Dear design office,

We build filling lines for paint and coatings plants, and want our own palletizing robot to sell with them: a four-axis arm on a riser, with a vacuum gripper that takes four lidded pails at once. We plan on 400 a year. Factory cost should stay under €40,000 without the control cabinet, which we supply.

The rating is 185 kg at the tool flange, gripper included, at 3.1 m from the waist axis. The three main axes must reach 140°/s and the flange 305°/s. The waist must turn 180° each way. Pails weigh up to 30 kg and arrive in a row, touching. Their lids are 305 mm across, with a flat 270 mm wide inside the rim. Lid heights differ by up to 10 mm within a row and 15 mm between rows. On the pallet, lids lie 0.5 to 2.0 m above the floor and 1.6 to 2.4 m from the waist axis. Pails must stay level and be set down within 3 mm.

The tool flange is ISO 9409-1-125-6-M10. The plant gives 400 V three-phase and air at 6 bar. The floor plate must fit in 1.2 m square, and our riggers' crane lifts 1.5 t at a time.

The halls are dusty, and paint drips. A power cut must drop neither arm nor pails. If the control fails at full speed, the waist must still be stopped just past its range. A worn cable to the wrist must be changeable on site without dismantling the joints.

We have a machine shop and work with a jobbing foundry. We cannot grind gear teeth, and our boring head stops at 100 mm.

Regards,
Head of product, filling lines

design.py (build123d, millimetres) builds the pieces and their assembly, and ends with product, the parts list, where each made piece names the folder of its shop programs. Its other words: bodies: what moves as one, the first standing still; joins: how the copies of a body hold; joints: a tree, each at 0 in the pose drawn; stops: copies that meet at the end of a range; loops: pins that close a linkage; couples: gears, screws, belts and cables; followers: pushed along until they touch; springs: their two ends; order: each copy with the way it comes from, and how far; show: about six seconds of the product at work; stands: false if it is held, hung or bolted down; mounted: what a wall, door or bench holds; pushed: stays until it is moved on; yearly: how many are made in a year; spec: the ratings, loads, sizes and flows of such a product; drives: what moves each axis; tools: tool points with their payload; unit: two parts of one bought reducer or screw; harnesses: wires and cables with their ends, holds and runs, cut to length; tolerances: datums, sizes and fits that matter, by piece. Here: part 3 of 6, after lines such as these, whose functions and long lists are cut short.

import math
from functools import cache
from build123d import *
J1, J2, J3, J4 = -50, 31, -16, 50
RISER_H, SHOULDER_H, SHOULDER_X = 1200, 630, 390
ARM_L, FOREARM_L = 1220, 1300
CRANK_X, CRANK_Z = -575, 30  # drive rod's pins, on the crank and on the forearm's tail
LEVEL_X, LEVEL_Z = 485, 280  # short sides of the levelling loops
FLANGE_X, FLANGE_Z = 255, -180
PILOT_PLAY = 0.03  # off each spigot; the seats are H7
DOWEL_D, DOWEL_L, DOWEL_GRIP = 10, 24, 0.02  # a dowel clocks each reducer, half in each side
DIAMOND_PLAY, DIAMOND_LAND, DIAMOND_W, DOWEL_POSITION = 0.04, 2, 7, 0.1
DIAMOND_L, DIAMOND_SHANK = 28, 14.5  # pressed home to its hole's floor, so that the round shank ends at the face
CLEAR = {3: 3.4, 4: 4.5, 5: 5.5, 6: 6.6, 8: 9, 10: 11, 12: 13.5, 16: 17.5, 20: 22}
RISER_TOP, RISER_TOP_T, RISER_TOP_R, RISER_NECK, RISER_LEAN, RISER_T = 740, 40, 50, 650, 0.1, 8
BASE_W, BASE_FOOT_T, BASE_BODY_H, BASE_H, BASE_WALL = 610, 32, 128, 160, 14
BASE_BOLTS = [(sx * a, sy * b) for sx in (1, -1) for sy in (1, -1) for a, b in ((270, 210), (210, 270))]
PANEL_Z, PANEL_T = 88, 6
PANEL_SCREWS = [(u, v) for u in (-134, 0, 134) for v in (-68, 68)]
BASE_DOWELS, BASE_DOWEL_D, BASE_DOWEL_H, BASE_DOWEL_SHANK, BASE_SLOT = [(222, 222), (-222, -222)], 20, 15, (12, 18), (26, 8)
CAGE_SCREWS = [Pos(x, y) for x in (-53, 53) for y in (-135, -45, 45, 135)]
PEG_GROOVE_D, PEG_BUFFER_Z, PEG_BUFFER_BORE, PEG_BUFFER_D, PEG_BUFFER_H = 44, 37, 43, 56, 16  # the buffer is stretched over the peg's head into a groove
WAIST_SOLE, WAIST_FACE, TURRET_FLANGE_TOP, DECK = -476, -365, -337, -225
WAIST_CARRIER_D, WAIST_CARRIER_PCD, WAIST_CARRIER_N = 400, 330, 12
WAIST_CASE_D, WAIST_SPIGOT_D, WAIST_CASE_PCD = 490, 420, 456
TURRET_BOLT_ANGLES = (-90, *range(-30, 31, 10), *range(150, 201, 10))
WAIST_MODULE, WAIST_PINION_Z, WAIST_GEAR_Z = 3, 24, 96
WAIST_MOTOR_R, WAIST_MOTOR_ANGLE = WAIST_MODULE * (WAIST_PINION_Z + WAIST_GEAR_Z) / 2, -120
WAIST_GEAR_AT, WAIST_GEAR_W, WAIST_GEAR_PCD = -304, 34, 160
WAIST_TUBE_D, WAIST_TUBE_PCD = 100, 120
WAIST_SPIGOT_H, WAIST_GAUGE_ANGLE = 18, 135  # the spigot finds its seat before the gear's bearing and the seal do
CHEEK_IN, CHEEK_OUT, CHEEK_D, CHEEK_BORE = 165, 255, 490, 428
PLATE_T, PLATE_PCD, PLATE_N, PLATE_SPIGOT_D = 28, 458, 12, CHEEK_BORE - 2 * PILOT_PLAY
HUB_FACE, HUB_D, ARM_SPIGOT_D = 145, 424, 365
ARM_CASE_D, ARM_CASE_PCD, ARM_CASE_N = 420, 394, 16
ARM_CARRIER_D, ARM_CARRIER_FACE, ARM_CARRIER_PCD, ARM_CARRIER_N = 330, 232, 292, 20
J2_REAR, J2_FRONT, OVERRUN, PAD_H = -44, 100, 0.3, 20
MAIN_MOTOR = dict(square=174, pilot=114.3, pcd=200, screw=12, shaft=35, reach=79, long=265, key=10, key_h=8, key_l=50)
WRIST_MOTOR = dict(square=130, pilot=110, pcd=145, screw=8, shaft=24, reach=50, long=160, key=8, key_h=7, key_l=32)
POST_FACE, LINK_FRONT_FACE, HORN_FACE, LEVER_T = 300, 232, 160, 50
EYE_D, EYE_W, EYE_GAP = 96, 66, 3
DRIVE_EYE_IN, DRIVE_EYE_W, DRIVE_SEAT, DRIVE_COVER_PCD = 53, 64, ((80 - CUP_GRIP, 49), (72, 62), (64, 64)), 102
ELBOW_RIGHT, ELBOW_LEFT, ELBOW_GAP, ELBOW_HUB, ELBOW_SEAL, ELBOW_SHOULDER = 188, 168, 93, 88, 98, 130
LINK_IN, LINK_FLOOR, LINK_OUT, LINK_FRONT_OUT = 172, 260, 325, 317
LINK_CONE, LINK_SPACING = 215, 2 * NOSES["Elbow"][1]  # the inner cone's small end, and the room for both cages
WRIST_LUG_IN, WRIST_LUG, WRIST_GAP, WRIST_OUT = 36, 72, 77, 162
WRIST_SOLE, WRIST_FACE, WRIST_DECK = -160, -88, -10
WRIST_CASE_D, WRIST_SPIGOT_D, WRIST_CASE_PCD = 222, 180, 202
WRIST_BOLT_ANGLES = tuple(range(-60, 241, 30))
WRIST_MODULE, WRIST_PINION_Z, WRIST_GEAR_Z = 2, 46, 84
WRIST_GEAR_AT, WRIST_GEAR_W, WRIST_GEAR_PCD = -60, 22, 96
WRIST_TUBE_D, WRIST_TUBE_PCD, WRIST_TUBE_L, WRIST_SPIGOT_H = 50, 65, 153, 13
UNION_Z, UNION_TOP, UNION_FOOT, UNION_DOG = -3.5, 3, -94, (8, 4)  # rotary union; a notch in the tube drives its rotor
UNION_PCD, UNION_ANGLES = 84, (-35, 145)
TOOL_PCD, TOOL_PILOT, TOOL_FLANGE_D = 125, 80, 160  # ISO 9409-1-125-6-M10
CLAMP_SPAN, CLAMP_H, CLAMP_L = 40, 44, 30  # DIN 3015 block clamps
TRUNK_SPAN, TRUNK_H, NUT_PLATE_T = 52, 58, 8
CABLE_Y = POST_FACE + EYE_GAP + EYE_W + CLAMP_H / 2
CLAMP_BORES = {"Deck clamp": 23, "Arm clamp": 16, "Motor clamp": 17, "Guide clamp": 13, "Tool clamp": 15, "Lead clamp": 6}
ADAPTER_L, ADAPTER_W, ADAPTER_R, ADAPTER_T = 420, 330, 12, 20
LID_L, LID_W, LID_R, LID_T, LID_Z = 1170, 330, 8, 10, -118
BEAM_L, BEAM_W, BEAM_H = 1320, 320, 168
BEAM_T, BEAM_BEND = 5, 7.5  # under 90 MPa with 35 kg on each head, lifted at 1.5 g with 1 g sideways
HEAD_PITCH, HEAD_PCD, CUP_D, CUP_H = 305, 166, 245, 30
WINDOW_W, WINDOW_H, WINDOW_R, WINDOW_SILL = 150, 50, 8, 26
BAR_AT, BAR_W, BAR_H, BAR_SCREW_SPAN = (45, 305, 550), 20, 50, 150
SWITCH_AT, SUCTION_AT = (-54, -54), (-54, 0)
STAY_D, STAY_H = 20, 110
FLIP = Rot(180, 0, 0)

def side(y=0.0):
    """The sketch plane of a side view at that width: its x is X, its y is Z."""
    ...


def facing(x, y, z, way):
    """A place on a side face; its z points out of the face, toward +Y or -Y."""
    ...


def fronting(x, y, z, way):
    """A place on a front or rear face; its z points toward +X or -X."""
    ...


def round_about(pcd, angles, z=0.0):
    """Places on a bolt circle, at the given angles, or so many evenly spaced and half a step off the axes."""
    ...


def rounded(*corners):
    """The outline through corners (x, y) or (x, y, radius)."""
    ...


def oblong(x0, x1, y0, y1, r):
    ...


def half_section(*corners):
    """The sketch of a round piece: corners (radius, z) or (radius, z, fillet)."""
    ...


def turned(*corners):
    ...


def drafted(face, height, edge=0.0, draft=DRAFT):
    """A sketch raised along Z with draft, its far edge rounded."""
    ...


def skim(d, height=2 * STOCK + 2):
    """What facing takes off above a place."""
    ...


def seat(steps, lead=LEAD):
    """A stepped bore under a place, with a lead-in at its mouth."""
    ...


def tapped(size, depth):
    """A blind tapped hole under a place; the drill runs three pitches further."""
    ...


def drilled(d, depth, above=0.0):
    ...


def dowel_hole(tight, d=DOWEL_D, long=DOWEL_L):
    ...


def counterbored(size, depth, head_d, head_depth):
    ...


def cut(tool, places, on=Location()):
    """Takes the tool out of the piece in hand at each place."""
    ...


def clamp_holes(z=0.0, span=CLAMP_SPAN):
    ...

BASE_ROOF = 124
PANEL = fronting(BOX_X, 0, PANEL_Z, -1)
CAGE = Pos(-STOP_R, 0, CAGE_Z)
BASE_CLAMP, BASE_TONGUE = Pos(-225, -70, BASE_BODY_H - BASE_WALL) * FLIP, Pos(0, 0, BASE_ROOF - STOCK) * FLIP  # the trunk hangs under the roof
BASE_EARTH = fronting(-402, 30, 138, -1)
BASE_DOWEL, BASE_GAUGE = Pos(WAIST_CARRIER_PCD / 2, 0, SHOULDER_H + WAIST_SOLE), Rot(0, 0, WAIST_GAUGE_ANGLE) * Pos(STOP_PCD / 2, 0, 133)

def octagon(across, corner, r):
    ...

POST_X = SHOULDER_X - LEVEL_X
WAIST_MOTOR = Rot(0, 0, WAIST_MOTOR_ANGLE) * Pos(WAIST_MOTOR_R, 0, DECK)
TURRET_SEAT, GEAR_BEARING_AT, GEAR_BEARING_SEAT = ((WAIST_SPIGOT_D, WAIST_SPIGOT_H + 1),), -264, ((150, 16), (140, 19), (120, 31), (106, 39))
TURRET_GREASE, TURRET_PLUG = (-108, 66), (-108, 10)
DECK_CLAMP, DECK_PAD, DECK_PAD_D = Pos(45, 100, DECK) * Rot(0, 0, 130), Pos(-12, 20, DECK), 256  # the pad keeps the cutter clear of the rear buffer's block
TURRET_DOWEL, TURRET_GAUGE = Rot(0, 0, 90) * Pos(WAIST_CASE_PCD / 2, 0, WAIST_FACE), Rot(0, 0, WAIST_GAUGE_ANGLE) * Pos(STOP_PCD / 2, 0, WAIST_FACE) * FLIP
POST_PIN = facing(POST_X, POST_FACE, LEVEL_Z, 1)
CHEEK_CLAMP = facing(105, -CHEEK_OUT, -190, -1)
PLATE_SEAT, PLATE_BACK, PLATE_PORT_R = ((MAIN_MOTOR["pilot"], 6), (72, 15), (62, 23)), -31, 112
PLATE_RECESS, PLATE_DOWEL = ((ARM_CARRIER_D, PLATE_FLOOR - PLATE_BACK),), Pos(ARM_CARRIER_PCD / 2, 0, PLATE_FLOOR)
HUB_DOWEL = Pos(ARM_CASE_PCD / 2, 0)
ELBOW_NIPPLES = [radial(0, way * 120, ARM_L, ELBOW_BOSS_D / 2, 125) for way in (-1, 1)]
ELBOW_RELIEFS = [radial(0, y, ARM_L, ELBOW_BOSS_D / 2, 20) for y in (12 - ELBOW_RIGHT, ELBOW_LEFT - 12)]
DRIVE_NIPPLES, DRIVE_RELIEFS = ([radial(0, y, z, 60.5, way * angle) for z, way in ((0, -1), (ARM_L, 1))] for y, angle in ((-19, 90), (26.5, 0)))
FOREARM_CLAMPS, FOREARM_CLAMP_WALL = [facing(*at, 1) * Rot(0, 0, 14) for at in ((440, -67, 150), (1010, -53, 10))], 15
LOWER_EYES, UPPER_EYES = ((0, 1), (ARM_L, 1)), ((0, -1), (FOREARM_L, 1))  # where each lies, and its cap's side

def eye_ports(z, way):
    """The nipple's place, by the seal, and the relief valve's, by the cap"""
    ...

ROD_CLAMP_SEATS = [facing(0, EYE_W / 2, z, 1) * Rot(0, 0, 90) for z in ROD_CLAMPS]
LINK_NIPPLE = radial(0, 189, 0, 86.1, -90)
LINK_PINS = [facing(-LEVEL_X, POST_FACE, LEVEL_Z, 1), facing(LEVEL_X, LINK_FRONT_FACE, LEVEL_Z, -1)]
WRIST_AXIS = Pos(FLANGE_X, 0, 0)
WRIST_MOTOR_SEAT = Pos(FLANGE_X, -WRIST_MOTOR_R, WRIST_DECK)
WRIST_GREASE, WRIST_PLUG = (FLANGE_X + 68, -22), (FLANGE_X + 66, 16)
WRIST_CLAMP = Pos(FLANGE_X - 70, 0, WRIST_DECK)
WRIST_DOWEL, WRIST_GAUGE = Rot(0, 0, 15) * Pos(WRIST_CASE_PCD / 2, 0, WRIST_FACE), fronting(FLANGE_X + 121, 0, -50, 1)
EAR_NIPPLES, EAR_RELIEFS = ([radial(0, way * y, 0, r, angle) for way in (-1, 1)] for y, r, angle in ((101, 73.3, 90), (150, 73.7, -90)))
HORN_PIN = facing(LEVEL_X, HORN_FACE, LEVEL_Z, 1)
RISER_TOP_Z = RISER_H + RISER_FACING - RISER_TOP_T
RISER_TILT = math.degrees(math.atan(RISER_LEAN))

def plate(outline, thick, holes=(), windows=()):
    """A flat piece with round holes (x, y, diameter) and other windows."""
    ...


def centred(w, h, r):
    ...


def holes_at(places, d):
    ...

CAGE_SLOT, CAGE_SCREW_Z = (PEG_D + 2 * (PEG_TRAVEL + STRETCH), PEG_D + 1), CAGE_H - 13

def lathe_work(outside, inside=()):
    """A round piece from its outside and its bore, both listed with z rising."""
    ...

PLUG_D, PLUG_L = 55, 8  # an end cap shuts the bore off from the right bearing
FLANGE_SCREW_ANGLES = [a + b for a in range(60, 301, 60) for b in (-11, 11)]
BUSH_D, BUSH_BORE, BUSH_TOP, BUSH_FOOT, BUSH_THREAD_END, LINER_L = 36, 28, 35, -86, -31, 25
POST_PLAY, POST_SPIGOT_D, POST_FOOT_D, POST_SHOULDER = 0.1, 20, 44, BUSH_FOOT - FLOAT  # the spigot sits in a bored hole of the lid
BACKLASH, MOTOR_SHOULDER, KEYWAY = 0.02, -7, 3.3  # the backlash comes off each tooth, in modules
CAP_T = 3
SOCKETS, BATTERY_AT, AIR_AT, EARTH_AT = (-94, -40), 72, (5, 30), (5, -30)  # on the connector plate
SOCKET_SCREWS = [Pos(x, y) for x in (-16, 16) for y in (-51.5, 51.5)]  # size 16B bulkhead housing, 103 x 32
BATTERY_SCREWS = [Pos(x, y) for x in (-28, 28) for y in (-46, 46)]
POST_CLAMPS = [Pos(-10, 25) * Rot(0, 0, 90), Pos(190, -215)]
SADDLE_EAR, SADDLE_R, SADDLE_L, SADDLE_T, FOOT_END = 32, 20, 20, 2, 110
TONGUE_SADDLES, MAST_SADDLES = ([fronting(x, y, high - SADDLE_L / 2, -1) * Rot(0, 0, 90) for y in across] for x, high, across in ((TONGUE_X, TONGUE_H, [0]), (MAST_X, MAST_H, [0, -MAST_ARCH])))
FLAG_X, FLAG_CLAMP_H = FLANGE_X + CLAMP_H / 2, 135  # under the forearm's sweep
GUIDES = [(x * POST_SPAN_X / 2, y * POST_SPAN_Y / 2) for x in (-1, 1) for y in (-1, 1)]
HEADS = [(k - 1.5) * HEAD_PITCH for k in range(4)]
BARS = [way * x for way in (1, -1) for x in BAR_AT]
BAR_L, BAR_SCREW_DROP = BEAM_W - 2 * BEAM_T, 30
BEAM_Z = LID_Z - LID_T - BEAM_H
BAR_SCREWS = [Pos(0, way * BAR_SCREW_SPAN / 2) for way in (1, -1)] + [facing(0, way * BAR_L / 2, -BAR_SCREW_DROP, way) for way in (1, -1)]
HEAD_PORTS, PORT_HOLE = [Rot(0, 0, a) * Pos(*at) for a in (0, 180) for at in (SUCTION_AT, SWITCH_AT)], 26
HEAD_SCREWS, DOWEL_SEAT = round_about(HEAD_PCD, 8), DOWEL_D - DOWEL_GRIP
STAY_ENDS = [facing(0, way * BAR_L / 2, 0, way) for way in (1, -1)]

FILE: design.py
TIE_MOUNTS = [(-255, -22), (-85, -12), (10, 12), (255, 22), (-255, 22), (255, -22)]  # on the lid: four sensor leads, two hoses
EJECTOR_AT, EJECTOR_SCREWS, GROMMET_HOLE = (82, -124), (-38, 38), 32
JUNCTION_X, JUNCTION_W, JUNCTION_H, JUNCTION_SCREWS, STANDOFF_D = -22, 96, 88, (-30, 30), 4.2
JUNCTION_THREADS = [facing(JUNCTION_X + x, -ADAPTER_W / 2, -ADAPTER_T / 2, -1) for x in JUNCTION_SCREWS]
DISTRIBUTOR_SIZE, DISTRIBUTOR_DROP, DISTRIBUTOR_SCREWS = (88, 44, 18), 48, [Pos(-38, -15), Pos(38, 15)]
DISTRIBUTOR_PORTS = [Pos(x, y, DISTRIBUTOR_SIZE[2] + 4) for x, y in ((31, -8), (12, 11), (12, -11), (-6, -11), (-6, 11), (-24, 11))]  # robot, four sensors, valve
ADAPTER_CLAMPS = [Pos(0, 90, -ADAPTER_T) * Rot(180, 0, 90), Pos(-95, -5, -ADAPTER_T) * Rot(180, 0, 90)]
HEAD_T, HEAD_GROOVE, HEAD_GROOVE_ANGLES = 16, (188, 10, 3), (0, 45, 90, 135)  # grooves keep both ports open when a lid is drawn against the disc
HEAD_DISC = [(100, -HEAD_T), (102, 2 - HEAD_T), (102, -2.6), (89.5, -2.6), (89.5, 0)]  # its step squeezes the cup's flange by 13%


def make_adapter_plate():
    with BuildPart() as part:
        holes = [(0, 0, 56), (TOOL_PCD / 2, 0, DOWEL_SEAT), *[(x, y, BUSH_D) for x, y in GUIDES], *holes_at(round_about(TOOL_PCD, 6), CLEAR[10])]
        add(Pos(0, 0, -ADAPTER_T) * plate(centred(ADAPTER_L, ADAPTER_W, ADAPTER_R), ADAPTER_T, holes))
        cut(seat(((TOOL_PILOT, 6),)), Location())
        cut(tapped(5, 12), JUNCTION_THREADS)
        cut(tapped(6, 12), [clamp * at for clamp in ADAPTER_CLAMPS for at in clamp_holes()])
    return part.part


LID_THREADS = [Pos(*EJECTOR_AT) * Pos(x, 0) for x in EJECTOR_SCREWS] + [Pos(*at) for at in TIE_MOUNTS]


def make_beam_lid():
    holes = [(x, y, POST_SPIGOT_D) for x, y in GUIDES] + [(x, way * BAR_SCREW_SPAN / 2, CLEAR[8]) for x in BARS for way in (1, -1)]
    return plate(centred(LID_L, LID_W, LID_R), LID_T, holes + [(x, 0, GROMMET_HOLE) for x in HEADS] + holes_at(LID_THREADS, 5))


def make_beam_tray():
    """Half of the beam, from its middle outward."""
    w, h, t, r = BEAM_W / 2, BEAM_H, BEAM_T, BEAM_BEND
    with BuildPart() as part:
        extrude(Plane.YZ.offset(1) * rounded((-w, h), (-w, 0, t + r), (w, 0, t + r), (w, h), (w - t, h), (w - t, t, r), (t - w, t, r), (t - w, h)), amount=BEAM_L / 2 - 1)
        with BuildSketch(side()):
            with Locations(*[(x, WINDOW_SILL + WINDOW_H / 2) for x in HEADS[2:]]):
                RectangleRounded(WINDOW_W, WINDOW_H, WINDOW_R)  # the sill clears the brake's die
            with Locations(*[(x, h - BAR_SCREW_DROP) for x in BAR_AT]):
                Circle(CLEAR[8] / 2)
            with Locations(*[(x, STAY_H) for x in HEADS[2:]]):
                Circle(CLEAR[10] / 2)
        extrude(amount=w, both=True, mode=Mode.SUBTRACT)
        for x in HEADS[2:]:
            cut(drilled(CLEAR[6], t), HEAD_SCREWS, Pos(x, 0, t))
            cut(drilled(PORT_HOLE, t), HEAD_PORTS, Pos(x, 0, t))
    return part.part


def make_cross_bar():
    with BuildPart() as part:
        Box(BAR_W, BAR_L, BAR_H, align=(Align.CENTER, Align.CENTER, Align.MAX))
        cut(tapped(8, 18), BAR_SCREWS)
    return part.part


def make_tray_stay():
    with BuildPart() as part:
        Cylinder(STAY_D / 2, BAR_L, rotation=(90, 0, 0))
        cut(tapped(10, 20), STAY_ENDS)
    return part.part


def make_head_disc():
    with BuildPart() as part:
        add(lathe_work(HEAD_DISC))
        with BuildSketch(Plane.XY.offset(-HEAD_T)):
            for angle in HEAD_GROOVE_ANGLES:
                SlotOverall(*HEAD_GROOVE[:2], rotation=angle)
        extrude(amount=HEAD_GROOVE[2], mode=Mode.SUBTRACT)
        cut(tapped(6, 9), HEAD_SCREWS)
        cut(drilled(10, HEAD_T), HEAD_PORTS[:2])
    return part.part


# The skirt flares to a thin lip, which spreads on a lid and gives 14 before the disc lands
CUP = [(90, 0), (107, 0), (108.5, -13, 8), (CUP_D / 2, 1 - CUP_H), (CUP_D / 2 - 1, -CUP_H), (105.3, -14, 10), (104, -3), (90.1, -3)]


def make_suction_cup():
    with BuildPart() as part:
        revolve(half_section(*CUP), Axis.Z)
    return part.part


def make_junction_plate():
    holes = [(x, -ADAPTER_T / 2, CLEAR[5]) for x in JUNCTION_SCREWS] + holes_at([Pos(0, -DISTRIBUTOR_DROP) * Rot(0, 180, 0) * at for at in DISTRIBUTOR_SCREWS], STANDOFF_D)
    return plate(oblong(-JUNCTION_W / 2, JUNCTION_W / 2, -JUNCTION_H, 0, 4), CAP_T, holes)


# ---------------------------------------------------------------- bought parts
@cache
def cap_screw(size, long):
    head = {3: 5.5, 4: 7, 5: 8.5, 6: 10, 8: 13, 10: 16, 12: 18, 16: 24, 20: 30}[size] / 2
    with BuildPart() as part:
        revolve(half_section((0, -long), (size / 2 - 0.4, -long), (size / 2, 0.4 - long), (size / 2, 0), (head, 0), (head, 0.9 * size), (head - 0.09 * size, size), (0, size)), Axis.Z)
        with BuildSketch(Plane.XY.offset(size)):
            RegularPolygon(0.41 * size, 6, major_radius=False)
        extrude(amount=-0.55 * size, mode=Mode.SUBTRACT)
    return part.part


@cache
def button_screw(size, long):
    head, high = {4: 3.8, 5: 4.75, 6: 5.25, 8: 7, 10: 8.75}[size], 0.55 * size
    with BuildPart() as part:
        revolve(half_section((0, -long), (size / 2, -long), (size / 2, 0), (head, 0), (head, 0.15 * high), (0.85 * head, 0.55 * high), (0.42 * head, high), (0, high)), Axis.Z)
        with BuildSketch(Plane.XY.offset(high)):
            RegularPolygon(0.3 * size, 6, major_radius=False)
        extrude(amount=-0.6 * high, mode=Mode.SUBTRACT)
    return part.part


def set_screw(size, long, dog_d, dog_l):
    with BuildPart() as part:
        revolve(half_section((0, -long), (dog_d / 2, -long), (dog_d / 2, dog_l - long), (size / 2, dog_l - long), (size / 2, 0), (0, 0)), Axis.Z)
        with BuildSketch():
            RegularPolygon(size / 4, 6, major_radius=False)
        extrude(amount=-size / 2, mode=Mode.SUBTRACT)
    return part.part


def make_eye_cover_screw():
    with BuildPart() as part:
        revolve(half_section((0, -20), (2.5, -20), (2.5, -3.1), (5.6, 0), (0, 0)), Axis.Z)
        with BuildSketch():
            RegularPolygon(1.5, 6, major_radius=False)
        extrude(amount=-2.2, mode=Mode.SUBTRACT)
    return part.part


@cache
def ring(bore, d, long):
    return lathe_work([(d / 2, 0), (d / 2, long)], [(bore / 2, 0), (bore / 2, long)])


def dowel(d=DOWEL_D, long=DOWEL_L):
    return lathe_work([(0.4 * d, 0), (d / 2, 0.1 * d), (d / 2, long - 0.1 * d), (0.4 * d, long)])


def make_reducer_dowel():
    """A round shank under z = 0 and a diamond head above it; X points away from the reducer's axis."""
    r, land, tip = (DOWEL_D - DIAMOND_PLAY) / 2, DIAMOND_LAND / 2, DIAMOND_L - DIAMOND_SHANK
    edge = math.sqrt(r ** 2 - land ** 2)
    with BuildPart() as part:
        add(lathe_work([(DOWEL_D / 2 - 1, -DIAMOND_SHANK), (DOWEL_D / 2, 1 - DIAMOND_SHANK), (DOWEL_D / 2, 0), (r, 0), (r, tip - 2), (r - 0.5, tip)]))
        with BuildSketch():
            add(rounded((land, DOWEL_D), (land, edge), (DIAMOND_W / 2, 0), (land, -edge), (land, -DOWEL_D), (2 * DOWEL_D, 0)))
            mirror(about=Plane.YZ)
        extrude(amount=tip, mode=Mode.SUBTRACT)
    return part.part


def make_base_dowel():
    """DIN 6321 B"""
    (shank, long), r = BASE_DOWEL_SHANK, BASE_DOWEL_D / 2 - 0.01
    return lathe_work([(shank / 2 - 1, -long), (shank / 2, 2 - long), (shank / 2, 0), (r, 0), (r, BASE_DOWEL_H - 6), (r - 1.6, BASE_DOWEL_H)])


def hexagon(across, z0, z1):
    with BuildPart() as part:
        with BuildSketch(Plane.XY.offset(z0)):
            RegularPolygon(across / 2, 6, major_radius=False)
        extrude(amount=z1 - z0)
    return part.part


def make_post_nut():
    with BuildPart() as part:
        add(hexagon(24, 0, 14.8))
        add(lathe_work([(11.3, 14.8), (9.6, 19.6)]))
        Hole(8)
    return part.part


def locknut(bore, d, long):
    """Self-locking, in the sizes of DIN 981."""
    with BuildPart() as part:
        add(lathe_work([(d / 2 - 4.5, 0), (d / 2, 2.5), (d / 2, long)], [(bore / 2, 0), (bore / 2, long)]))
        with PolarLocations(d / 2, 4):
            Box(5, 6, 3 * long, mode=Mode.SUBTRACT)
    return part.part


@cache
def taper_cup(bore, d, wide, cup):
    """The outer ring of a tapered roller bearing; its back is at z = 0."""
    r, t = bore / 2, (d - bore) / 2
    return lathe_work([(d / 2, 0), (d / 2, cup)], [(r + 0.55 * t, 0), (r + 0.79 * t, cup)])


@cache
def taper_cone(bore, d, wide, cup):
    r, t = bore / 2, (d - bore) / 2
    return lathe_work([(r + 0.55 * t - 0.02, 0), (r + 0.79 * t - 0.02, cup), (r + 0.5 * t, wide)], [(r, 0), (r, wide)])


def ball_ring(bore, d, wide, outer):
    """A ring of a ball bearing; the balls are drawn as a rib on the inner one."""
    mid, t, gap = (bore + d) / 4, (d - bore) / 2, 0.02 if outer else 0
    land = mid + (0.1 if outer else -0.1) * t
    race = [(land, 0), (land, 0.3 * wide - gap), (mid + 0.25 * t + gap, 0.3 * wide - gap), (mid + 0.25 * t + gap, 0.7 * wide + gap), (land, 0.7 * wide + gap), (land, wide)]
    return lathe_work([(d / 2, 0), (d / 2, wide)], race) if outer else lathe_work(race, [(bore / 2, 0), (bore / 2, wide)])


@cache
def lip_seal(bore, d, wide):
    a, b = bore / 2, d / 2
    with BuildPart() as part:
        revolve(half_section((a + 1, 0), (b, 0), (b, wide), (b - 1.5, wide), (b - 1.5, 2), (a + 2.5, 2), (a + 2.5, wide - 1), (a, wide - 1), (a, wide - 3)), Axis.Z)
    return part.part


def o_ring(bore, cord):
    with BuildPart() as part:
        Torus((bore + cord) / 2, cord / 2)
    return part.part


def grooved(d, z):
    """Corners of an O-ring's groove in a spigot, z rising."""
    r = (d - PILOT_PLAY) / 2
    return [(r, z - 2), (d / 2 - 2.5, z - 2), (d / 2 - 2.5, z + 2), (r, z + 2)]


O_RINGS = {"Waist": (415, 3), "Arm": (360, 3), "Wrist": (175, 3), "Carrier": (260, 3), "Waist tube": (104, 2), "Wrist tube": (53, 2), "Waist motor": (114, 2), "Wrist motor": (110, 2)}


def face_groove(bore, cord):
    """Above a place; it squeezes its O-ring by a fifth."""
    return ring(bore - cord / 3, bore + 7 * cord / 3, 0.8 * cord)


def raceways(r, z0, z1, gap=0.0):
    """Corners of a reducer's pair of angular-contact main bearings, z rising."""
    return [(r + gap, z0), (r + 8 + gap, z0 + 8), (r + 8 + gap, z1 - 8), (r + gap, z1)]


# The grease of the upright reducers goes in at the deck and comes out under their main bearings
WAIST_DRAIN, WRIST_DRAIN = Rot(0, 0, 110) * fronting(228, 0, -456, 1), Rot(0, 0, 165) * fronting(WRIST_CASE_D / 2, 0, -150, 1)

def make_waist_case():
    r, spigot, top = WAIST_CARRIER_D / 2, (WAIST_SPIGOT_D - PILOT_PLAY) / 2, WAIST_FACE + WAIST_SPIGOT_H
    with BuildPart() as part:
        add(lathe_work([(228, -466), (228, -436), (WAIST_CASE_D / 2 - 2, -436), (WAIST_CASE_D / 2, -434), (WAIST_CASE_D / 2, WAIST_FACE), (spigot, WAIST_FACE),
                        *grooved(WAIST_SPIGOT_D, WAIST_FACE + 8), (spigot, top - 1), (spigot - 1, top)], [(r + 0.05, -466), *raceways(r, -450, -375, 0.05), (r + 0.05, top)]))
        cut(drilled(16, 34), round_about(WAIST_CASE_PCD, TURRET_BOLT_ANGLES, WAIST_FACE))
        cut(dowel_hole(False), TURRET_DOWEL)
        cut(drilled(8, 30), WAIST_DRAIN)
    return part.part


def make_waist_carrier():
    r = (WAIST_CARRIER_D - PILOT_PLAY) / 2
    with BuildPart() as part:
        add(lathe_work([(r - 1, WAIST_SOLE), (r, WAIST_SOLE + 1), *raceways(r, -450, -375), (r, -352)], [(50.03, WAIST_SOLE), (50.03, -420.05), (69.04, -420.05), (69.04, -352)]))
        cut(skim(16, 32), round_about(WAIST_CARRIER_PCD, WAIST_CARRIER_N, WAIST_SOLE))
        cut(skim(6, 14), round_about(WAIST_TUBE_PCD, 4, WAIST_SOLE))
        cut(dowel_hole(False), Pos(0, 0, -SHOULDER_H) * BASE_DOWEL * FLIP)
        cut(face_groove(*O_RINGS["Waist tube"]), Pos(0, 0, WAIST_SOLE))
    return part.part


def make_waist_input():
    with BuildPart() as part:
        add(lathe_work([(68, -420), (69, -419), (69, -322), (95, -322), (95, WAIST_GEAR_AT), (60, WAIST_GEAR_AT), (60, -249), (59, -248)], [(52, -420), (52, -248)]))
        cut(drilled(8, 18), round_about(WAIST_GEAR_PCD, 6, WAIST_GEAR_AT))
    return part.part


ARM_CASE_T, ARM_CARRIER_TOP = 45, ARM_CARRIER_FACE - HUB_FACE
CRANK_BORES = round_about(2 * PLATE_PORT_R - 24, 3, ARM_CARRIER_TOP)  # the grease passes along the three crankshafts


def make_arm_case():
    """The pin ring, drawn as one with the cycloid discs."""
    r, spigot = ARM_CARRIER_D / 2, (ARM_SPIGOT_D - PILOT_PLAY) / 2
    with BuildPart() as part:
        add(lathe_work([(spigot - 1, -25), (spigot, -24), *grooved(ARM_SPIGOT_D, -12), (spigot, 0), (ARM_CASE_D / 2, 0), (ARM_CASE_D / 2, ARM_CASE_T), (spigot, ARM_CASE_T), (spigot, 70)],
                       [(r, -25), (r, -20), (18.5, -20), (18.5, 19.9), (r + 0.05, 19.9), *raceways(r, 24, 64, 0.05), (r + 0.05, 70)]))
        cut(drilled(CLEAR[12], ARM_CASE_T), round_about(ARM_CASE_PCD, ARM_CASE_N, ARM_CASE_T))
        cut(dowel_hole(False), HUB_DOWEL * FLIP)
        cut(drilled(30, 120), CRANK_BORES)
    return part.part


def make_arm_carrier():
    r, top = (ARM_CARRIER_D - PILOT_PLAY) / 2, ARM_CARRIER_TOP
    with BuildPart() as part:
        add(lathe_work([(r, 20), *raceways(r, 24, 64), (r, top - 1), (r - 1, top)], [(128, 20), (128, 23), (30, 23), (30, top - 3), (128, top - 3), (128, top)]))
        cut(drilled(16, 28), round_about(ARM_CARRIER_PCD, ARM_CARRIER_N, top))
        cut(dowel_hole(False), Pos(ARM_CARRIER_PCD / 2, 0, top))
        cut(drilled(30, 120), CRANK_BORES)
        cut(face_groove(*O_RINGS["Carrier"]), Pos(0, 0, top) * Rot(180, 0, 0))
    return part.part


def make_arm_input():
    """In the motor's frame."""
    with BuildPart() as part:
        add(lathe_work([(18, -132), (18, -86), (26.5, -86), (27.5, -84), (27.5, MOTOR_SHOULDER)], [(5.5, -132), (5.5, -80), (17.5, -80), (17.5, MOTOR_SHOULDER)]))
        with Locations((0, 0, -80)):
            Box(17.5 + KEYWAY, MAIN_MOTOR["key"], 80, align=(Align.MIN, Align.CENTER, Align.MIN), mode=Mode.SUBTRACT)
    return part.part


def make_wrist_case():
    r, spigot, top = WRIST_CASE_D / 2, (WRIST_SPIGOT_D - PILOT_PLAY) / 2, WRIST_FACE + WRIST_SPIGOT_H
    with BuildPart() as part:
        add(lathe_work([(r - 2, -158), (r, -156), (r, WRIST_FACE), (spigot, WRIST_FACE), *grooved(WRIST_SPIGOT_D, WRIST_FACE + 4.5), (spigot, top - 0.5), (spigot - 0.5, top)],
                       [(80.05, -158), *raceways(80, -148, -98, 0.05), (80.05, top)]))
        cut(Rot(180, 0, 0) * counterbored(8, 70, 14, 15), round_about(WRIST_CASE_PCD, WRIST_BOLT_ANGLES, -158))
        cut(dowel_hole(False), WRIST_DOWEL)
        cut(drilled(8, 33), WRIST_DRAIN)
    return part.part


def make_wrist_carrier():
    with BuildPart() as part:
        add(lathe_work([(80, WRIST_SOLE), *raceways(80, -148, -98), (80, -84)], [(50, WRIST_SOLE), (50, WRIST_SOLE + 3), (25.03, WRIST_SOLE + 3), (25.03, -129.05), (35.04, -129.05), (35.04, -84)]))
        cut(skim(8, 18), round_about(TOOL_PCD, FLANGE_SCREW_ANGLES, WRIST_SOLE))
        cut(skim(4, 11), round_about(WRIST_TUBE_PCD, 4, WRIST_SOLE + 3))
        cut(face_groove(*O_RINGS["Wrist tube"]), Pos(0, 0, WRIST_SOLE + 3))
    return part.part


def make_wrist_input():
    with BuildPart() as part:
        add(lathe_work([(34, -129), (35, -128), (35, -72), (55, -72), (55, WRIST_GEAR_AT), (35, WRIST_GEAR_AT), (35, -25), (34, -24)], [(26.5, -129), (26.5, -24)]))
        cut(drilled(6, 12), round_about(WRIST_GEAR_PCD, 4, WRIST_GEAR_AT))
    return part.part


# A servo motor stands on its flange at z = 0, shaft down, sockets toward +X.
def motor_sockets(motor):
    """The mouths of the power and the encoder socket."""
    return Pos(motor["square"] / 2 + 18, 0, 0.33 * motor["square"]), Pos(motor["square"] / 2 + 6, 0, motor["long"] + 0.12 * motor["square"])


def motor_flange(motor):
    return 1.5 * motor["screw"]


def motor_frame(motor):
    square, long = motor["square"], motor["long"]
    with BuildPart() as part:
        extrude(octagon(square, 0.07 * square, 2), amount=motor_flange(motor))
        extrude(octagon(square, 0.3 * square, 6), amount=long)
        add(drilled(motor["pilot"] - PILOT_PLAY, 5))
        with Locations(motor_sockets(motor)[0] * Rot(0, 90, 0)):
            Cylinder(13, 20, align=(Align.CENTER, Align.CENTER, Align.MAX))
            with Locations((0, 0, -15)):
                Box(40, 40, 10)
        cut(skim(0.88 * square, long), Pos(0, 0, 0.13 * square))
        Hole(motor["shaft"] / 2 + 3.03)
        cut(skim(CLEAR[motor["screw"]], 30), round_about(motor["pcd"], 4))
    return part.part


def motor_stator(motor):
    a, b, long = 0.28 * motor["square"], 0.44 * motor["square"], motor["long"]
    return lathe_work([(b - 4, 0.13 * long), (b - 4, 0.2 * long), (b, 0.2 * long), (b, 0.64 * long), (b - 4, 0.64 * long), (b - 4, 0.71 * long)], [(a, 0.13 * long), (a, 0.71 * long)])


def motor_brake(motor):
    a, b, long, slot = motor["shaft"] / 2 + 3.03, 0.44 * motor["square"], motor["long"], 0.34 * motor["square"]
    return lathe_work([(b, 0.76 * long), (b, long)], [(a, 0.76 * long), (a, 0.82 * long - 0.1), (slot, 0.82 * long - 0.1), (slot, 0.85 * long + 0.1), (a, 0.85 * long + 0.1), (a, long)])


def motor_key(motor):
    """DIN 6885 A, in the motor's frame."""
    with BuildPart() as part:
        with BuildSketch(Plane.YZ.offset(motor["shaft"] / 2 + 3)):
            with Locations((0, 5 - motor["reach"] + motor["key_l"] / 2)):
                SlotOverall(motor["key_l"], motor["key"], rotation=90)
        extrude(amount=-motor["key_h"])
    return part.part


def motor_rotor(motor):
    r, core, brake, long = motor["shaft"] / 2, 0.28 * motor["square"] - 1, 0.33 * motor["square"], motor["long"]
    with BuildPart() as part:
        add(lathe_work([(r - 1, -motor["reach"]), (r - 0.01, 1 - motor["reach"]), (r - 0.01, MOTOR_SHOULDER), (r + 3, MOTOR_SHOULDER), (r + 3, 0.2 * long), (core, 0.2 * long), (core, 0.64 * long),
                        (r + 3, 0.64 * long), (r + 3, 0.82 * long), (brake, 0.82 * long), (brake, 0.85 * long), (r + 3, 0.85 * long), (r + 3, long - 2), (6, long - 2), (6, long + 15)]))
        add(motor_key(motor), mode=Mode.SUBTRACT)
        cut(skim(10, 24), Pos(0, 0, -motor["reach"]))
    return part.part


def motor_encoder(motor):
    r, z = 0.2 * motor["square"], motor["long"]
    with BuildPart() as part:
        revolve(half_section((6.5, z), (r, z), (r, z + 1.3 * r), (0, z + 1.3 * r), (0, z + 16), (6.5, z + 16)), Axis.Z)
    return part.part


def motor_cap(motor):
    square, top = motor["square"], Pos(0, 0, motor["long"])
    with BuildPart() as part:
        add(top * drafted(octagon(square, 0.3 * square, 6), 0.13 * square, 4, 4))
        add(top * drafted(octagon(0.6 * square, 0.17 * square, 8), 0.35 * square, 5, 5))
        add(top * drafted(oblong(0, 0.47 * square, -0.16 * square, 0.16 * square, 6), 0.26 * square, 3, 3))
        add(motor_sockets(motor)[1] * Rot(0, 90, 0) * drilled(20, 20))
        add([top * at * skim(7, 0.13 * square + 3) for at in round_about(0.85 * square, 4)])
        cut(skim(0.48 * square, 0.31 * square), top)
    return part.part


@cache
def cable_clamp(bore, span=CLAMP_SPAN, high=CLAMP_H, nut_plate=0):
    """A two-screw clamp round a cable along X; its halves, and the nut plate of some, are drawn as one block"""
    with BuildPart() as part:
        extrude(centred(CLAMP_L, span + 18, 5), amount=high)
        half = CLAMP_L / 2
        cut(turned((0, -half), (bore / 2 + 1, -half), (bore / 2, 2 - half), (bore / 2, half - 2), (bore / 2 + 1, half), (0, half)), Pos(0, 0, high / 2) * Rot(0, 90, 0))
        cut(skim(6, high), clamp_holes(span=span))
        cut(skim(CLEAR[6], high - nut_plate), clamp_holes(span=span))
    return part.part


def saddle_clamp(bore):
    """Round a cable along X."""
    r, ear = SADDLE_R, SADDLE_EAR
    with BuildPart() as part:
        with BuildSketch(Plane.YZ):
            add(rounded((-ear, 0), (ear, 0), (ear, SADDLE_T), (r, SADDLE_T), (r, 2 * r, r - 1), (-r, 2 * r, r - 1), (-r, SADDLE_T), (-ear, SADDLE_T)))
            with Locations((0, r)):
                Circle(bore / 2, mode=Mode.SUBTRACT)
        extrude(amount=SADDLE_L / 2, both=True)
        cut(skim(CLEAR[5], SADDLE_T), clamp_holes(span=TRUNK_SPAN))
    return part.part


UNION_SOCKET, UNION_INLET = Pos(4, 15, UNION_TOP + 8), Pos(17, -3, UNION_TOP + 14)
UNION_SPINDLE, UNION_BEARING, UNION_BEARING_Z = 20, (32, 7), -60  # the rotor hangs on a ball bearing at the spindle's end


def make_union_stator():
    with BuildPart() as part:
        add(lathe_work([(UNION_SPINDLE / 2, UNION_BEARING_Z), (UNION_SPINDLE / 2, UNION_Z), (29, UNION_Z), (29, UNION_TOP)]))
        add(Pos(0, 0, UNION_BEARING_Z) * skim(*UNION_BEARING))
        with BuildSketch(Plane.XY.offset(UNION_Z)):
            SlotOverall(UNION_PCD + 14, 14, rotation=UNION_ANGLES[0])
        extrude(amount=UNION_TOP - UNION_Z)
        add([at * skim(14, UNION_Z - WRIST_DECK) for at in round_about(UNION_PCD, UNION_ANGLES, WRIST_DECK)])
        add([UNION_SOCKET * drilled(12, 8), UNION_INLET * drilled(14, 14)])
        cut(counterbored(4, UNION_TOP - WRIST_DECK, 8, 4), round_about(UNION_PCD, UNION_ANGLES, UNION_TOP))
    return part.part


def make_union_rotor():
    top = UNION_Z - 0.5
    with BuildPart() as part:
        add(lathe_work([(20, UNION_FOOT), (20, top)]))
        with Locations((0, 0, top)):
            Box(WRIST_TUBE_D / 2, UNION_DOG[0] - 0.2, UNION_DOG[1], align=(Align.MIN, Align.CENTER, Align.MAX))
        for d, long in ((UNION_SPINDLE, -UNION_BEARING_Z), UNION_BEARING):
            cut(skim(d + 0.04, long + 0.04), Pos(0, 0, UNION_BEARING_Z - 0.02))
    return part.part


def make_stop_pad():
    with BuildPart() as part:
        revolve(half_section((0, -15), (5, -15), (5, 0), (25, 0), (24, PAD_H, 4), (0, PAD_H)), Axis.Z)
    return part.part


def make_grease_nipple():
    with BuildPart() as part:
        revolve(half_section((0, -6), (3, -6), (3, 3), (2, 6), (3.25, 8.5), (2, 11), (0, 11)), Axis.Z)
        add(hexagon(9, 0, 3.5))
    return part.part


def make_relief_valve():
    with BuildPart() as part:
        revolve(half_section((0, -6), (3, -6), (3, 5.5, 1), (0, 5.5)), Axis.Z)
        add(hexagon(9, 0, 3.5))
    return part.part


def make_shaft_plug():
    r = PLUG_D / 2
    with BuildPart() as part:
        revolve(half_section((0, 0), (r, 0, 1), (r, PLUG_L), (r - 2, PLUG_L), (r - 2, 2), (0, 2)), Axis.Z)
    return part.part


def make_panel_socket():
    with BuildPart() as part:
        extrude(centred(43, 113, 4), amount=4)
        extrude(centred(43, 93, 6), amount=28)
        extrude(centred(34, 77, 3), amount=-12)
        extrude(Pos(0, 0, 28) * centred(35, 84, 3), amount=-14, mode=Mode.SUBTRACT)
        cut(skim(CLEAR[4], 4), SOCKET_SCREWS)
    return part.part


CELLS = [Pos(x, y, -56) for x in (-18, 18) for y in (-18, 18)]


def make_battery_case():
    with BuildPart() as part:
        extrude(centred(84, 102, 6), amount=4)
        extrude(Pos(0, 0, -60) * centred(76, 76, 6), amount=66)
        cut(skim(34.5, 70), CELLS)
        cut(skim(CLEAR[4], 4), BATTERY_SCREWS)
        cut(drilled(4, 12), Pos(0, 0, 6))
    return part.part


def make_battery_lid():
    with BuildPart() as part:
        add(plate(centred(76, 76, 6), 3, [(0, 0, CLEAR[4])]))
        add([Pos(at.position.X, at.position.Y) * drilled(12, 0.5) for at in CELLS])  # contact springs, drawn pressed flat
    return part.part


def make_cell():
    """IEC LR20"""
    return lathe_work([(17, 0), (17, 60), (4.5, 60), (4.5, 61.5)])


def make_air_inlet():
    with BuildPart() as part:
        add(lathe_work([(8, -22), (8, 20)]))
        add(hexagon(19, 0, 6))
        Hole(3)
    return part.part


def make_air_inlet_nut():
    with BuildPart() as part:
        add(hexagon(19, 0, 5))
        Hole(8)
    return part.part


def make_hose_fitting():
    with BuildPart() as part:
        add(lathe_work([(5, -9), (5, 0), (7, 0), (7, 22)]))
        add(hexagon(15, 0, 9))
        Hole(3)
    return part.part


def grommet(hole, bore, thick):
    r = hole / 2
    return lathe_work([(r + 2, -thick - 3), (r + 3, -thick), (r, -thick), (r, 0), (r + 4, 0), (r + 3, 3)], [(bore / 2, -thick - 3), (bore / 2, 3)])


def make_hub_gland():
    """Closes round the harness where it enters the elbow link, after the plugs have passed; its halves are drawn as one"""
    with BuildPart() as part:
        revolve(half_section((0, -14), (16, -14), (16, 0), (17, 0), (17, 34, 5), (0, 34)), Axis.Z)
        add([hexagon(38, 0, 7), hexagon(36, 14, 26)])
        Hole(CLAMP_BORES["Arm clamp"] / 2)
    return part.part


SWITCH_H, LAMP_H, EJECTOR_SIZE = 66, 46, (92, 70, 60)


def make_vacuum_switch():
    with BuildPart() as part:
        add(lathe_work([(5, -9), (5, 0), (9, 0), (9, 10), (16, 10), (16, SWITCH_H - 8), (5, SWITCH_H - 8), (5, SWITCH_H)]))
        cut(skim(18, 10), facing(0, -12, LAMP_H, -1))
    return part.part


def make_switch_lamp():
    with BuildPart() as part:
        revolve(half_section((0, 0), (9, 0), (9, 11, 6), (0, 11)), Axis.Z)
    return part.part


EJECTOR_PORTS = [facing(x, EJECTOR_SIZE[1] / 2 + 8, z, 1) for x, z in ((-30, 44), (-10, 44), (10, 44), (30, 44), (-30, 18))]  # four vacuum ports, then air
EJECTOR_SOCKET = facing(10, EJECTOR_SIZE[1] / 2 + 8, 18, 1)


def make_ejector_block():
    with BuildPart() as part:
        extrude(centred(*EJECTOR_SIZE[:2], 4), amount=EJECTOR_SIZE[2])
        add([place * drilled(14, 10) for place in (*EJECTOR_PORTS, EJECTOR_SOCKET)])
        with Locations(*[(x, -EJECTOR_SIZE[1] / 2, EJECTOR_SIZE[2]) for x in (-20, 0, 20)]):
            Box(1, 3, 90, mode=Mode.SUBTRACT)
        cut(counterbored(5, EJECTOR_SIZE[2], 10, 8), [Pos(x, 0, EJECTOR_SIZE[2]) for x in EJECTOR_SCREWS])
    return part.part


def make_distributor():
    with BuildPart() as part:
        extrude(centred(*DISTRIBUTOR_SIZE[:2], 4), amount=DISTRIBUTOR_SIZE[2])
        add([place * drilled(10 if k else 12, 4) for k, place in enumerate(DISTRIBUTOR_PORTS)])
        cut(counterbored(3, DISTRIBUTOR_SIZE[2], 7, 8), DISTRIBUTOR_SCREWS, Pos(0, 0, DISTRIBUTOR_SIZE[2]))
        cut(skim(4.5, 5.5), DISTRIBUTOR_SCREWS)
    return part.part


MOUNT_H, MOUNT_BRIDGE = 7, 13


def make_tie_mount():
    """The tie passes under the bridge beside the screw; the line lies along X."""
    with BuildPart() as part:
        extrude(oblong(-7, MOUNT_BRIDGE + 6, -7, 7, 2), amount=MOUNT_H)
        with Locations((MOUNT_BRIDGE, 0, 3.5)):
            Box(6, 20, 2.5, mode=Mode.SUBTRACT)
        cut(counterbored(5, MOUNT_H, 10.5, 4), Pos(0, 0, MOUNT_H))
    return part.part


# ---------------------------------------------------------------- where each copy sits
BASE = Pos(0, 0, RISER_H)
WAIST = BASE * Pos(0, 0, SHOULDER_H)
TURRET = WAIST * Rot(0, 0, J1)
SHOULDER = TURRET * Pos(SHOULDER_X, 0, 0)
ARM, CRANK = SHOULDER * Rot(0, J2, 0), SHOULDER * Rot(0, -J3, 0)
ELBOW = ARM * Pos(0, 0, ARM_L) * Rot(0, -J2, 0)
FOREARM = ELBOW * Rot(0, -J3, 0)
WRIST = FOREARM * Pos(FOREARM_L, 0, 0) * Rot(0, J3, 0)
OUTPUT = WRIST * WRIST_AXIS * Rot(0, 0, J4)
TOOL = OUTPUT * Pos(0, 0, FLANGE_Z)
EYE_MID = EYE_GAP + EYE_W / 2
DRIVE_ROD = CRANK * Pos(CRANK_X, DRIVE_EYE_IN + DRIVE_EYE_W / 2, CRANK_Z) * Rot(0, J2 + J3, 0)
LOWER_ROD = TURRET * Pos(POST_X, POST_FACE + EYE_MID, LEVEL_Z) * Rot(0, J2, 0)
UPPER_ROD = ELBOW * Pos(LEVEL_X, HORN_FACE + EYE_MID, LEVEL_Z) * Rot(0, -J3, 0)


def up(z):
    return Pos(0, 0, z)


def down(z):
    return Pos(0, 0, z) * FLIP


def on(body, frame, places=(Location(),), then=Location()):
    """Copies on a body, at places in a frame."""
    return [(body, frame * place * then) for place in (places if isinstance(places, (list, tuple)) else [places])]


def over(stations, rule):
    return [copy for station in stations for copy in rule(*station)]


# the cheek's frame, the hub's frame, the body that turns
SHOULDERS = [(SHOULDER * facing(0, way * CHEEK_OUT, 0, way), link * facing(0, way * HUB_FACE, 0, way), body) for way, link, body in ((-1, ARM, "lower arm"), (1, CRANK, "crank"))]
MAIN_MOTORS = [(TURRET * WAIST_MOTOR, "J1 rotor"), (SHOULDERS[0][0] * Rot(0, 0, -90), "J2 rotor"), (SHOULDERS[1][0] * Rot(0, 0, 90), "J3 rotor")]
J4_MOTOR = WRIST * WRIST_MOTOR_SEAT
WAIST_MESH, WRIST_MESH = Rot(0, 0, 180 / WAIST_PINION_Z), Rot(0, 0, -90 + 180 / WRIST_PINION_Z)
WAIST_SUN, WRIST_SUN = TURRET * Rot(0, 0, WAIST_MOTOR_ANGLE), WRIST * WRIST_AXIS * Rot(0, 0, -90)
ROD_PIVOTS = [(TURRET * POST_PIN, "turret", "lower rod"), (ELBOW * LINK_PINS[0], "elbow link", "lower rod"),
              (ELBOW * LINK_PINS[1], "elbow link", "upper rod"), (WRIST * HORN_PIN, "wrist", "upper rod")]
ROD_CAPS = [(LOWER_ROD * facing(0, EYE_W / 2, 0, 1), "lower rod"), (LOWER_ROD * facing(0, EYE_W / 2, ARM_L, 1), "lower rod"),
            (UPPER_ROD * facing(0, -EYE_W / 2, 0, -1), "upper rod"), (UPPER_ROD * facing(FOREARM_L, EYE_W / 2, 0, 1), "upper rod"),
            (ELBOW * facing(LEVEL_X, LINK_FRONT_OUT, LEVEL_Z, 1), "elbow link")]
FORKS = [(link * facing(CRANK_X, 0, CRANK_Z, 1), DRIVE_ROD * facing(0, DRIVE_EYE_W / 2, z, 1), body) for link, z, body in ((CRANK, 0, "crank"), (FOREARM, ARM_L, "forearm"))]
EYE_PORTS = [(body, rod, eye_ports(*eye)) for body, rod, eyes in (("upper rod", UPPER_ROD * Rot(0, 90, 0), UPPER_EYES), ("lower rod", LOWER_ROD, LOWER_EYES)) for eye in eyes]
SHAFT, LINK_HUB = FOREARM * facing(0, 0, 0, 1), ELBOW * facing(0, 0, 0, 1)
ELBOW_BEARINGS, LINK_BEARINGS = [down(-ELBOW_SHOULDER), up(ELBOW_SHOULDER)], [down(LINK_CONE), up(LINK_CONE + LINK_SPACING)]  # both pairs stand back to back, to take tilt
STUBS = [(FOREARM * facing(FOREARM_L, way * WRIST_LUG, 0, way), WRIST * facing(0, way * WRIST_OUT, 0, way)) for way in (-1, 1)]
ELBOW_CAP, LINK_COVER = ARM * facing(0, -ELBOW_RIGHT, ARM_L, -1), ELBOW * side(LINK_OUT + CAP_T).location
PANEL_FACE = BASE * PANEL * up(PANEL_T)
EARTHS, EARTH_WASHER_T = [PANEL_FACE * Pos(*EARTH_AT, -PANEL_T) * FLIP, BASE * BASE_EARTH], 0.7  # on spots masked from the paint
POST_BRACKET = TURRET * side(CABLE_Y + CLAMP_H / 2).location
LID = TOOL * up(LID_Z)
HEAD_PLACES = [Pos(x, 0, BEAM_Z) for x in HEADS]
SWITCHES = [head * Pos(*SWITCH_AT) for head in HEAD_PLACES]
EJECTOR = LID * Pos(*EJECTOR_AT)
JUNCTION = TOOL * facing(JUNCTION_X, -ADAPTER_W / 2, 0, -1)
DISTRIBUTOR = JUNCTION * Pos(0, -DISTRIBUTOR_DROP) * Rot(0, 180, 0)
PEG = BASE * CAGE
GUIDE_PLACES = [Pos(*at) for at in GUIDES]
SADDLES = on("base", BASE * BASE_TONGUE, TONGUE_SADDLES) + on("turret", TURRET * up(DECK), MAST_SADDLES)
CLAMPS = {"Trunk clamp": on("base", BASE, BASE_CLAMP), "Deck clamp": on("turret", TURRET, DECK_CLAMP),
          "Arm clamp": on("lower rod", LOWER_ROD, ROD_CLAMP_SEATS) + on("wrist", WRIST, WRIST_CLAMP),
          "Inner clamp": on("turret", POST_BRACKET, POST_CLAMPS[0]) + on("forearm", FOREARM, FOREARM_CLAMPS),
          "Motor clamp": on("turret", TURRET, CHEEK_CLAMP), "Bracket clamp": on("turret", POST_BRACKET, POST_CLAMPS[1]),
          "Guide clamp": on("wrist", WRIST, fronting(FLAG_X, 0, WRIST_DECK + FLAG_CLAMP_H, -1) * Rot(0, 0, 90)),
          "Tool clamp": on("flange", TOOL, ADAPTER_CLAMPS[0]),
          "Lead clamp": on("flange", TOOL, ADAPTER_CLAMPS[1])}


def clamp_screws(clamps, lift=0.0):
    return [copy for body, frame in clamps for copy in on(body, frame, clamp_holes(CLAMP_H + lift))]


PLACES = {
    "Riser foot": on("base", Location()),
    "Riser side": on("base", up(RISER_TOP_Z - RISER_T * RISER_LEAN), [Rot(0, 0, a) for a in (0, 90, 180, 270)], Pos(0, RISER_T - RISER_NECK / 2) * Rot(90 - RISER_TILT, 0, 0)),
    "Riser top": on("base", up(RISER_TOP_Z)),
    "Base": on("base", BASE),
    "Base washer": on("base", BASE, [Pos(x, y, BASE_FOOT_T) for x, y in BASE_BOLTS]),
    "Base screw": on("base", BASE, [Pos(x, y, BASE_FOOT_T + 3) for x, y in BASE_BOLTS]),
    "Base dowel": on("base", BASE, [Pos(*at) for at in BASE_DOWELS]),
    "Stop cage": on("base", BASE, CAGE),
    "Cage screw": on("base", BASE * CAGE, CAGE_SCREWS, up(CAGE_SCREW_Z)),
    "Stretch link": on("base", BASE, CAGE),
    "Stop peg": on("stop peg", PEG),
    "Peg buffer": on("stop peg", PEG, up(PEG_BUFFER_Z)),
    "Connector plate": on("base", BASE * PANEL),
    "Connector plate screw": on("base", PANEL_FACE, [Pos(*at) for at in PANEL_SCREWS]),
    "Panel socket": on("base", PANEL_FACE, [Pos(x, 0) for x in SOCKETS]),
    "Panel screw": on("base", PANEL_FACE * up(4), [Pos(x, 0) * at for x in SOCKETS for at in SOCKET_SCREWS] + [Pos(BATTERY_AT, 0) * at for at in BATTERY_SCREWS]),
    "Battery case": on("base", PANEL_FACE, Pos(BATTERY_AT, 0)),
    "Cell": on("base", PANEL_FACE * Pos(BATTERY_AT, 0), [at * down(61.5) if k in (1, 2) else at for k, at in enumerate(CELLS)]),  # head to tail, in series
    "Battery lid": on("base", PANEL_FACE, Pos(BATTERY_AT, 0, 6)),
    "Battery lid screw": on("base", PANEL_FACE, Pos(BATTERY_AT, 0, 9)),
    "Air inlet": on("base", PANEL_FACE, Pos(*AIR_AT)),
    "Air inlet nut": on("base", PANEL_FACE, Pos(*AIR_AT, -PANEL_T - 5)),
    "Earth washer": on("base", Location(), EARTHS),
    "Earth screw": on("base", Location(), EARTHS, up(EARTH_WASHER_T)),
    "Waist carrier": on("base", WAIST),
    "Waist case": on("turret", TURRET),
    "Waist input": on("J1 gear", WAIST_SUN),
    "Waist O-ring": on("turret", TURRET, up(WAIST_FACE + 8)),
    "Waist carrier screw": on("base", BASE, round_about(WAIST_CARRIER_PCD, WAIST_CARRIER_N, BASE_ROOF), FLIP),
    "Waist tube": on("base", WAIST, up(WAIST_SOLE)),
    "Waist tube O-ring": on("base", WAIST, up(WAIST_SOLE + 0.8)),
    "Waist tube screw": on("base", WAIST, round_about(WAIST_TUBE_PCD, 4, WAIST_SOLE - 6), FLIP),
    "Waist gear": on("J1 gear", WAIST_SUN, up(WAIST_GEAR_AT)),
    "Waist gear screw": on("J1 gear", WAIST_SUN, round_about(WAIST_GEAR_PCD, 6, WAIST_GEAR_AT + WAIST_GEAR_W - 9)),
    "Waist bearing inner": on("J1 gear", WAIST_SUN, up(GEAR_BEARING_AT)),
    "Waist bearing outer": on("turret", TURRET, up(GEAR_BEARING_AT)),
    "Waist seal": on("turret", TURRET, down(GEAR_BEARING_AT + 31)),
    "Turret": on("turret", TURRET),
    "Turret screw": on("turret", TURRET, round_about(WAIST_CASE_PCD, TURRET_BOLT_ANGLES, TURRET_FLANGE_TOP)),
    "Reducer dowel": on("base", BASE, BASE_DOWEL) + on("turret", TURRET, TURRET_DOWEL, FLIP) + over(SHOULDERS, lambda cheek, hub, link: on(link, hub, HUB_DOWEL))
                     + over(SHOULDERS, lambda cheek, hub, link: on("turret", cheek, PLATE_DOWEL, FLIP)) + on("wrist", WRIST * WRIST_AXIS, WRIST_DOWEL, FLIP),
    **{f"Main motor {part}": over(MAIN_MOTORS, lambda motor, rotor: on("turret", motor)) for part in ("frame", "stator", "brake", "encoder", "cap")},
    **{name: over(MAIN_MOTORS, lambda motor, rotor: on(rotor, motor * WAIST_MESH)) for name in ("Main motor rotor", "Main key")},
    "Main motor screw": over(MAIN_MOTORS, lambda motor, rotor: on("turret", motor, round_about(MAIN_MOTOR["pcd"], 4, motor_flange(MAIN_MOTOR)))),
    "Waist motor O-ring": on("turret", MAIN_MOTORS[0][0], up(-1.5)),
    "Waist pinion": on("J1 rotor", MAIN_MOTORS[0][0] * WAIST_MESH),
    "Pinion washer": on("J1 rotor", MAIN_MOTORS[0][0], down(-MAIN_MOTOR["reach"] - 1)) + on("J4 rotor", J4_MOTOR, down(-WRIST_MOTOR["reach"] - 1)),
    "Pinion screw": on("J1 rotor", MAIN_MOTORS[0][0], down(-MAIN_MOTOR["reach"] - 6)) + on("J4 rotor", J4_MOTOR, down(-WRIST_MOTOR["reach"] - 6)),
    "Lower arm": on("lower arm", ARM),
    "Crank": on("crank", CRANK),
    "Arm case": over(SHOULDERS, lambda cheek, hub, link: on(link, hub)),
    "Arm O-ring": over(SHOULDERS, lambda cheek, hub, link: on(link, hub, up(-12))),
    "Arm case screw": over(SHOULDERS, lambda cheek, hub, link: on(link, hub, round_about(ARM_CASE_PCD, ARM_CASE_N, ARM_CASE_T))),
    "Arm carrier": over(SHOULDERS, lambda cheek, hub, link: on("turret", cheek, up(HUB_FACE - CHEEK_OUT))),
    "Carrier O-ring": over(SHOULDERS, lambda cheek, hub, link: on("turret", cheek, up(ARM_CARRIER_FACE - CHEEK_OUT - 1.2))),
    "Arm carrier screw": over(SHOULDERS, lambda cheek, hub, link: on("turret", cheek, round_about(ARM_CARRIER_PCD, ARM_CARRIER_N))),
    "Motor plate": over(SHOULDERS, lambda cheek, hub, link: on("turret", cheek)),

    "Motor plate screw": over(SHOULDERS, lambda cheek, hub, link: on("turret", cheek, round_about(PLATE_PCD, PLATE_N, PLATE_T - 13))),
    "Input seal": over(SHOULDERS, lambda cheek, hub, link: on("turret", cheek, down(-7))),
    "Arm input": over(MAIN_MOTORS[1:], lambda motor, rotor: on(rotor, motor * WAIST_MESH)),
    "Arm input washer": over(MAIN_MOTORS[1:], lambda motor, rotor: on(rotor, motor, down(-132))),
    "Arm input screw": over(MAIN_MOTORS[1:], lambda motor, rotor: on(rotor, motor, down(-133.5))),
    "Grease nipple": on("turret", TURRET, Pos(*TURRET_GREASE, DECK)) + over(SHOULDERS, lambda cheek, hub, link: on("turret", cheek, Pos(PLATE_PORT_R, 0))) + on("wrist", WRIST, Pos(*WRIST_GREASE, WRIST_DECK)),
    "Pivot nipple": on("drive rod", DRIVE_ROD, DRIVE_NIPPLES) + on("lower arm", ARM, ELBOW_NIPPLES) + on("wrist", WRIST, EAR_NIPPLES) + on("elbow link", ELBOW, LINK_NIPPLE)
    + over(EYE_PORTS, lambda body, rod, ports: on(body, rod, ports[0])),
    "Relief valve": on("drive rod", DRIVE_ROD, DRIVE_RELIEFS) + on("lower arm", ARM, ELBOW_RELIEFS) + on("wrist", WRIST, EAR_RELIEFS) + over(EYE_PORTS, lambda body, rod, ports: on(body, rod, ports[1])),
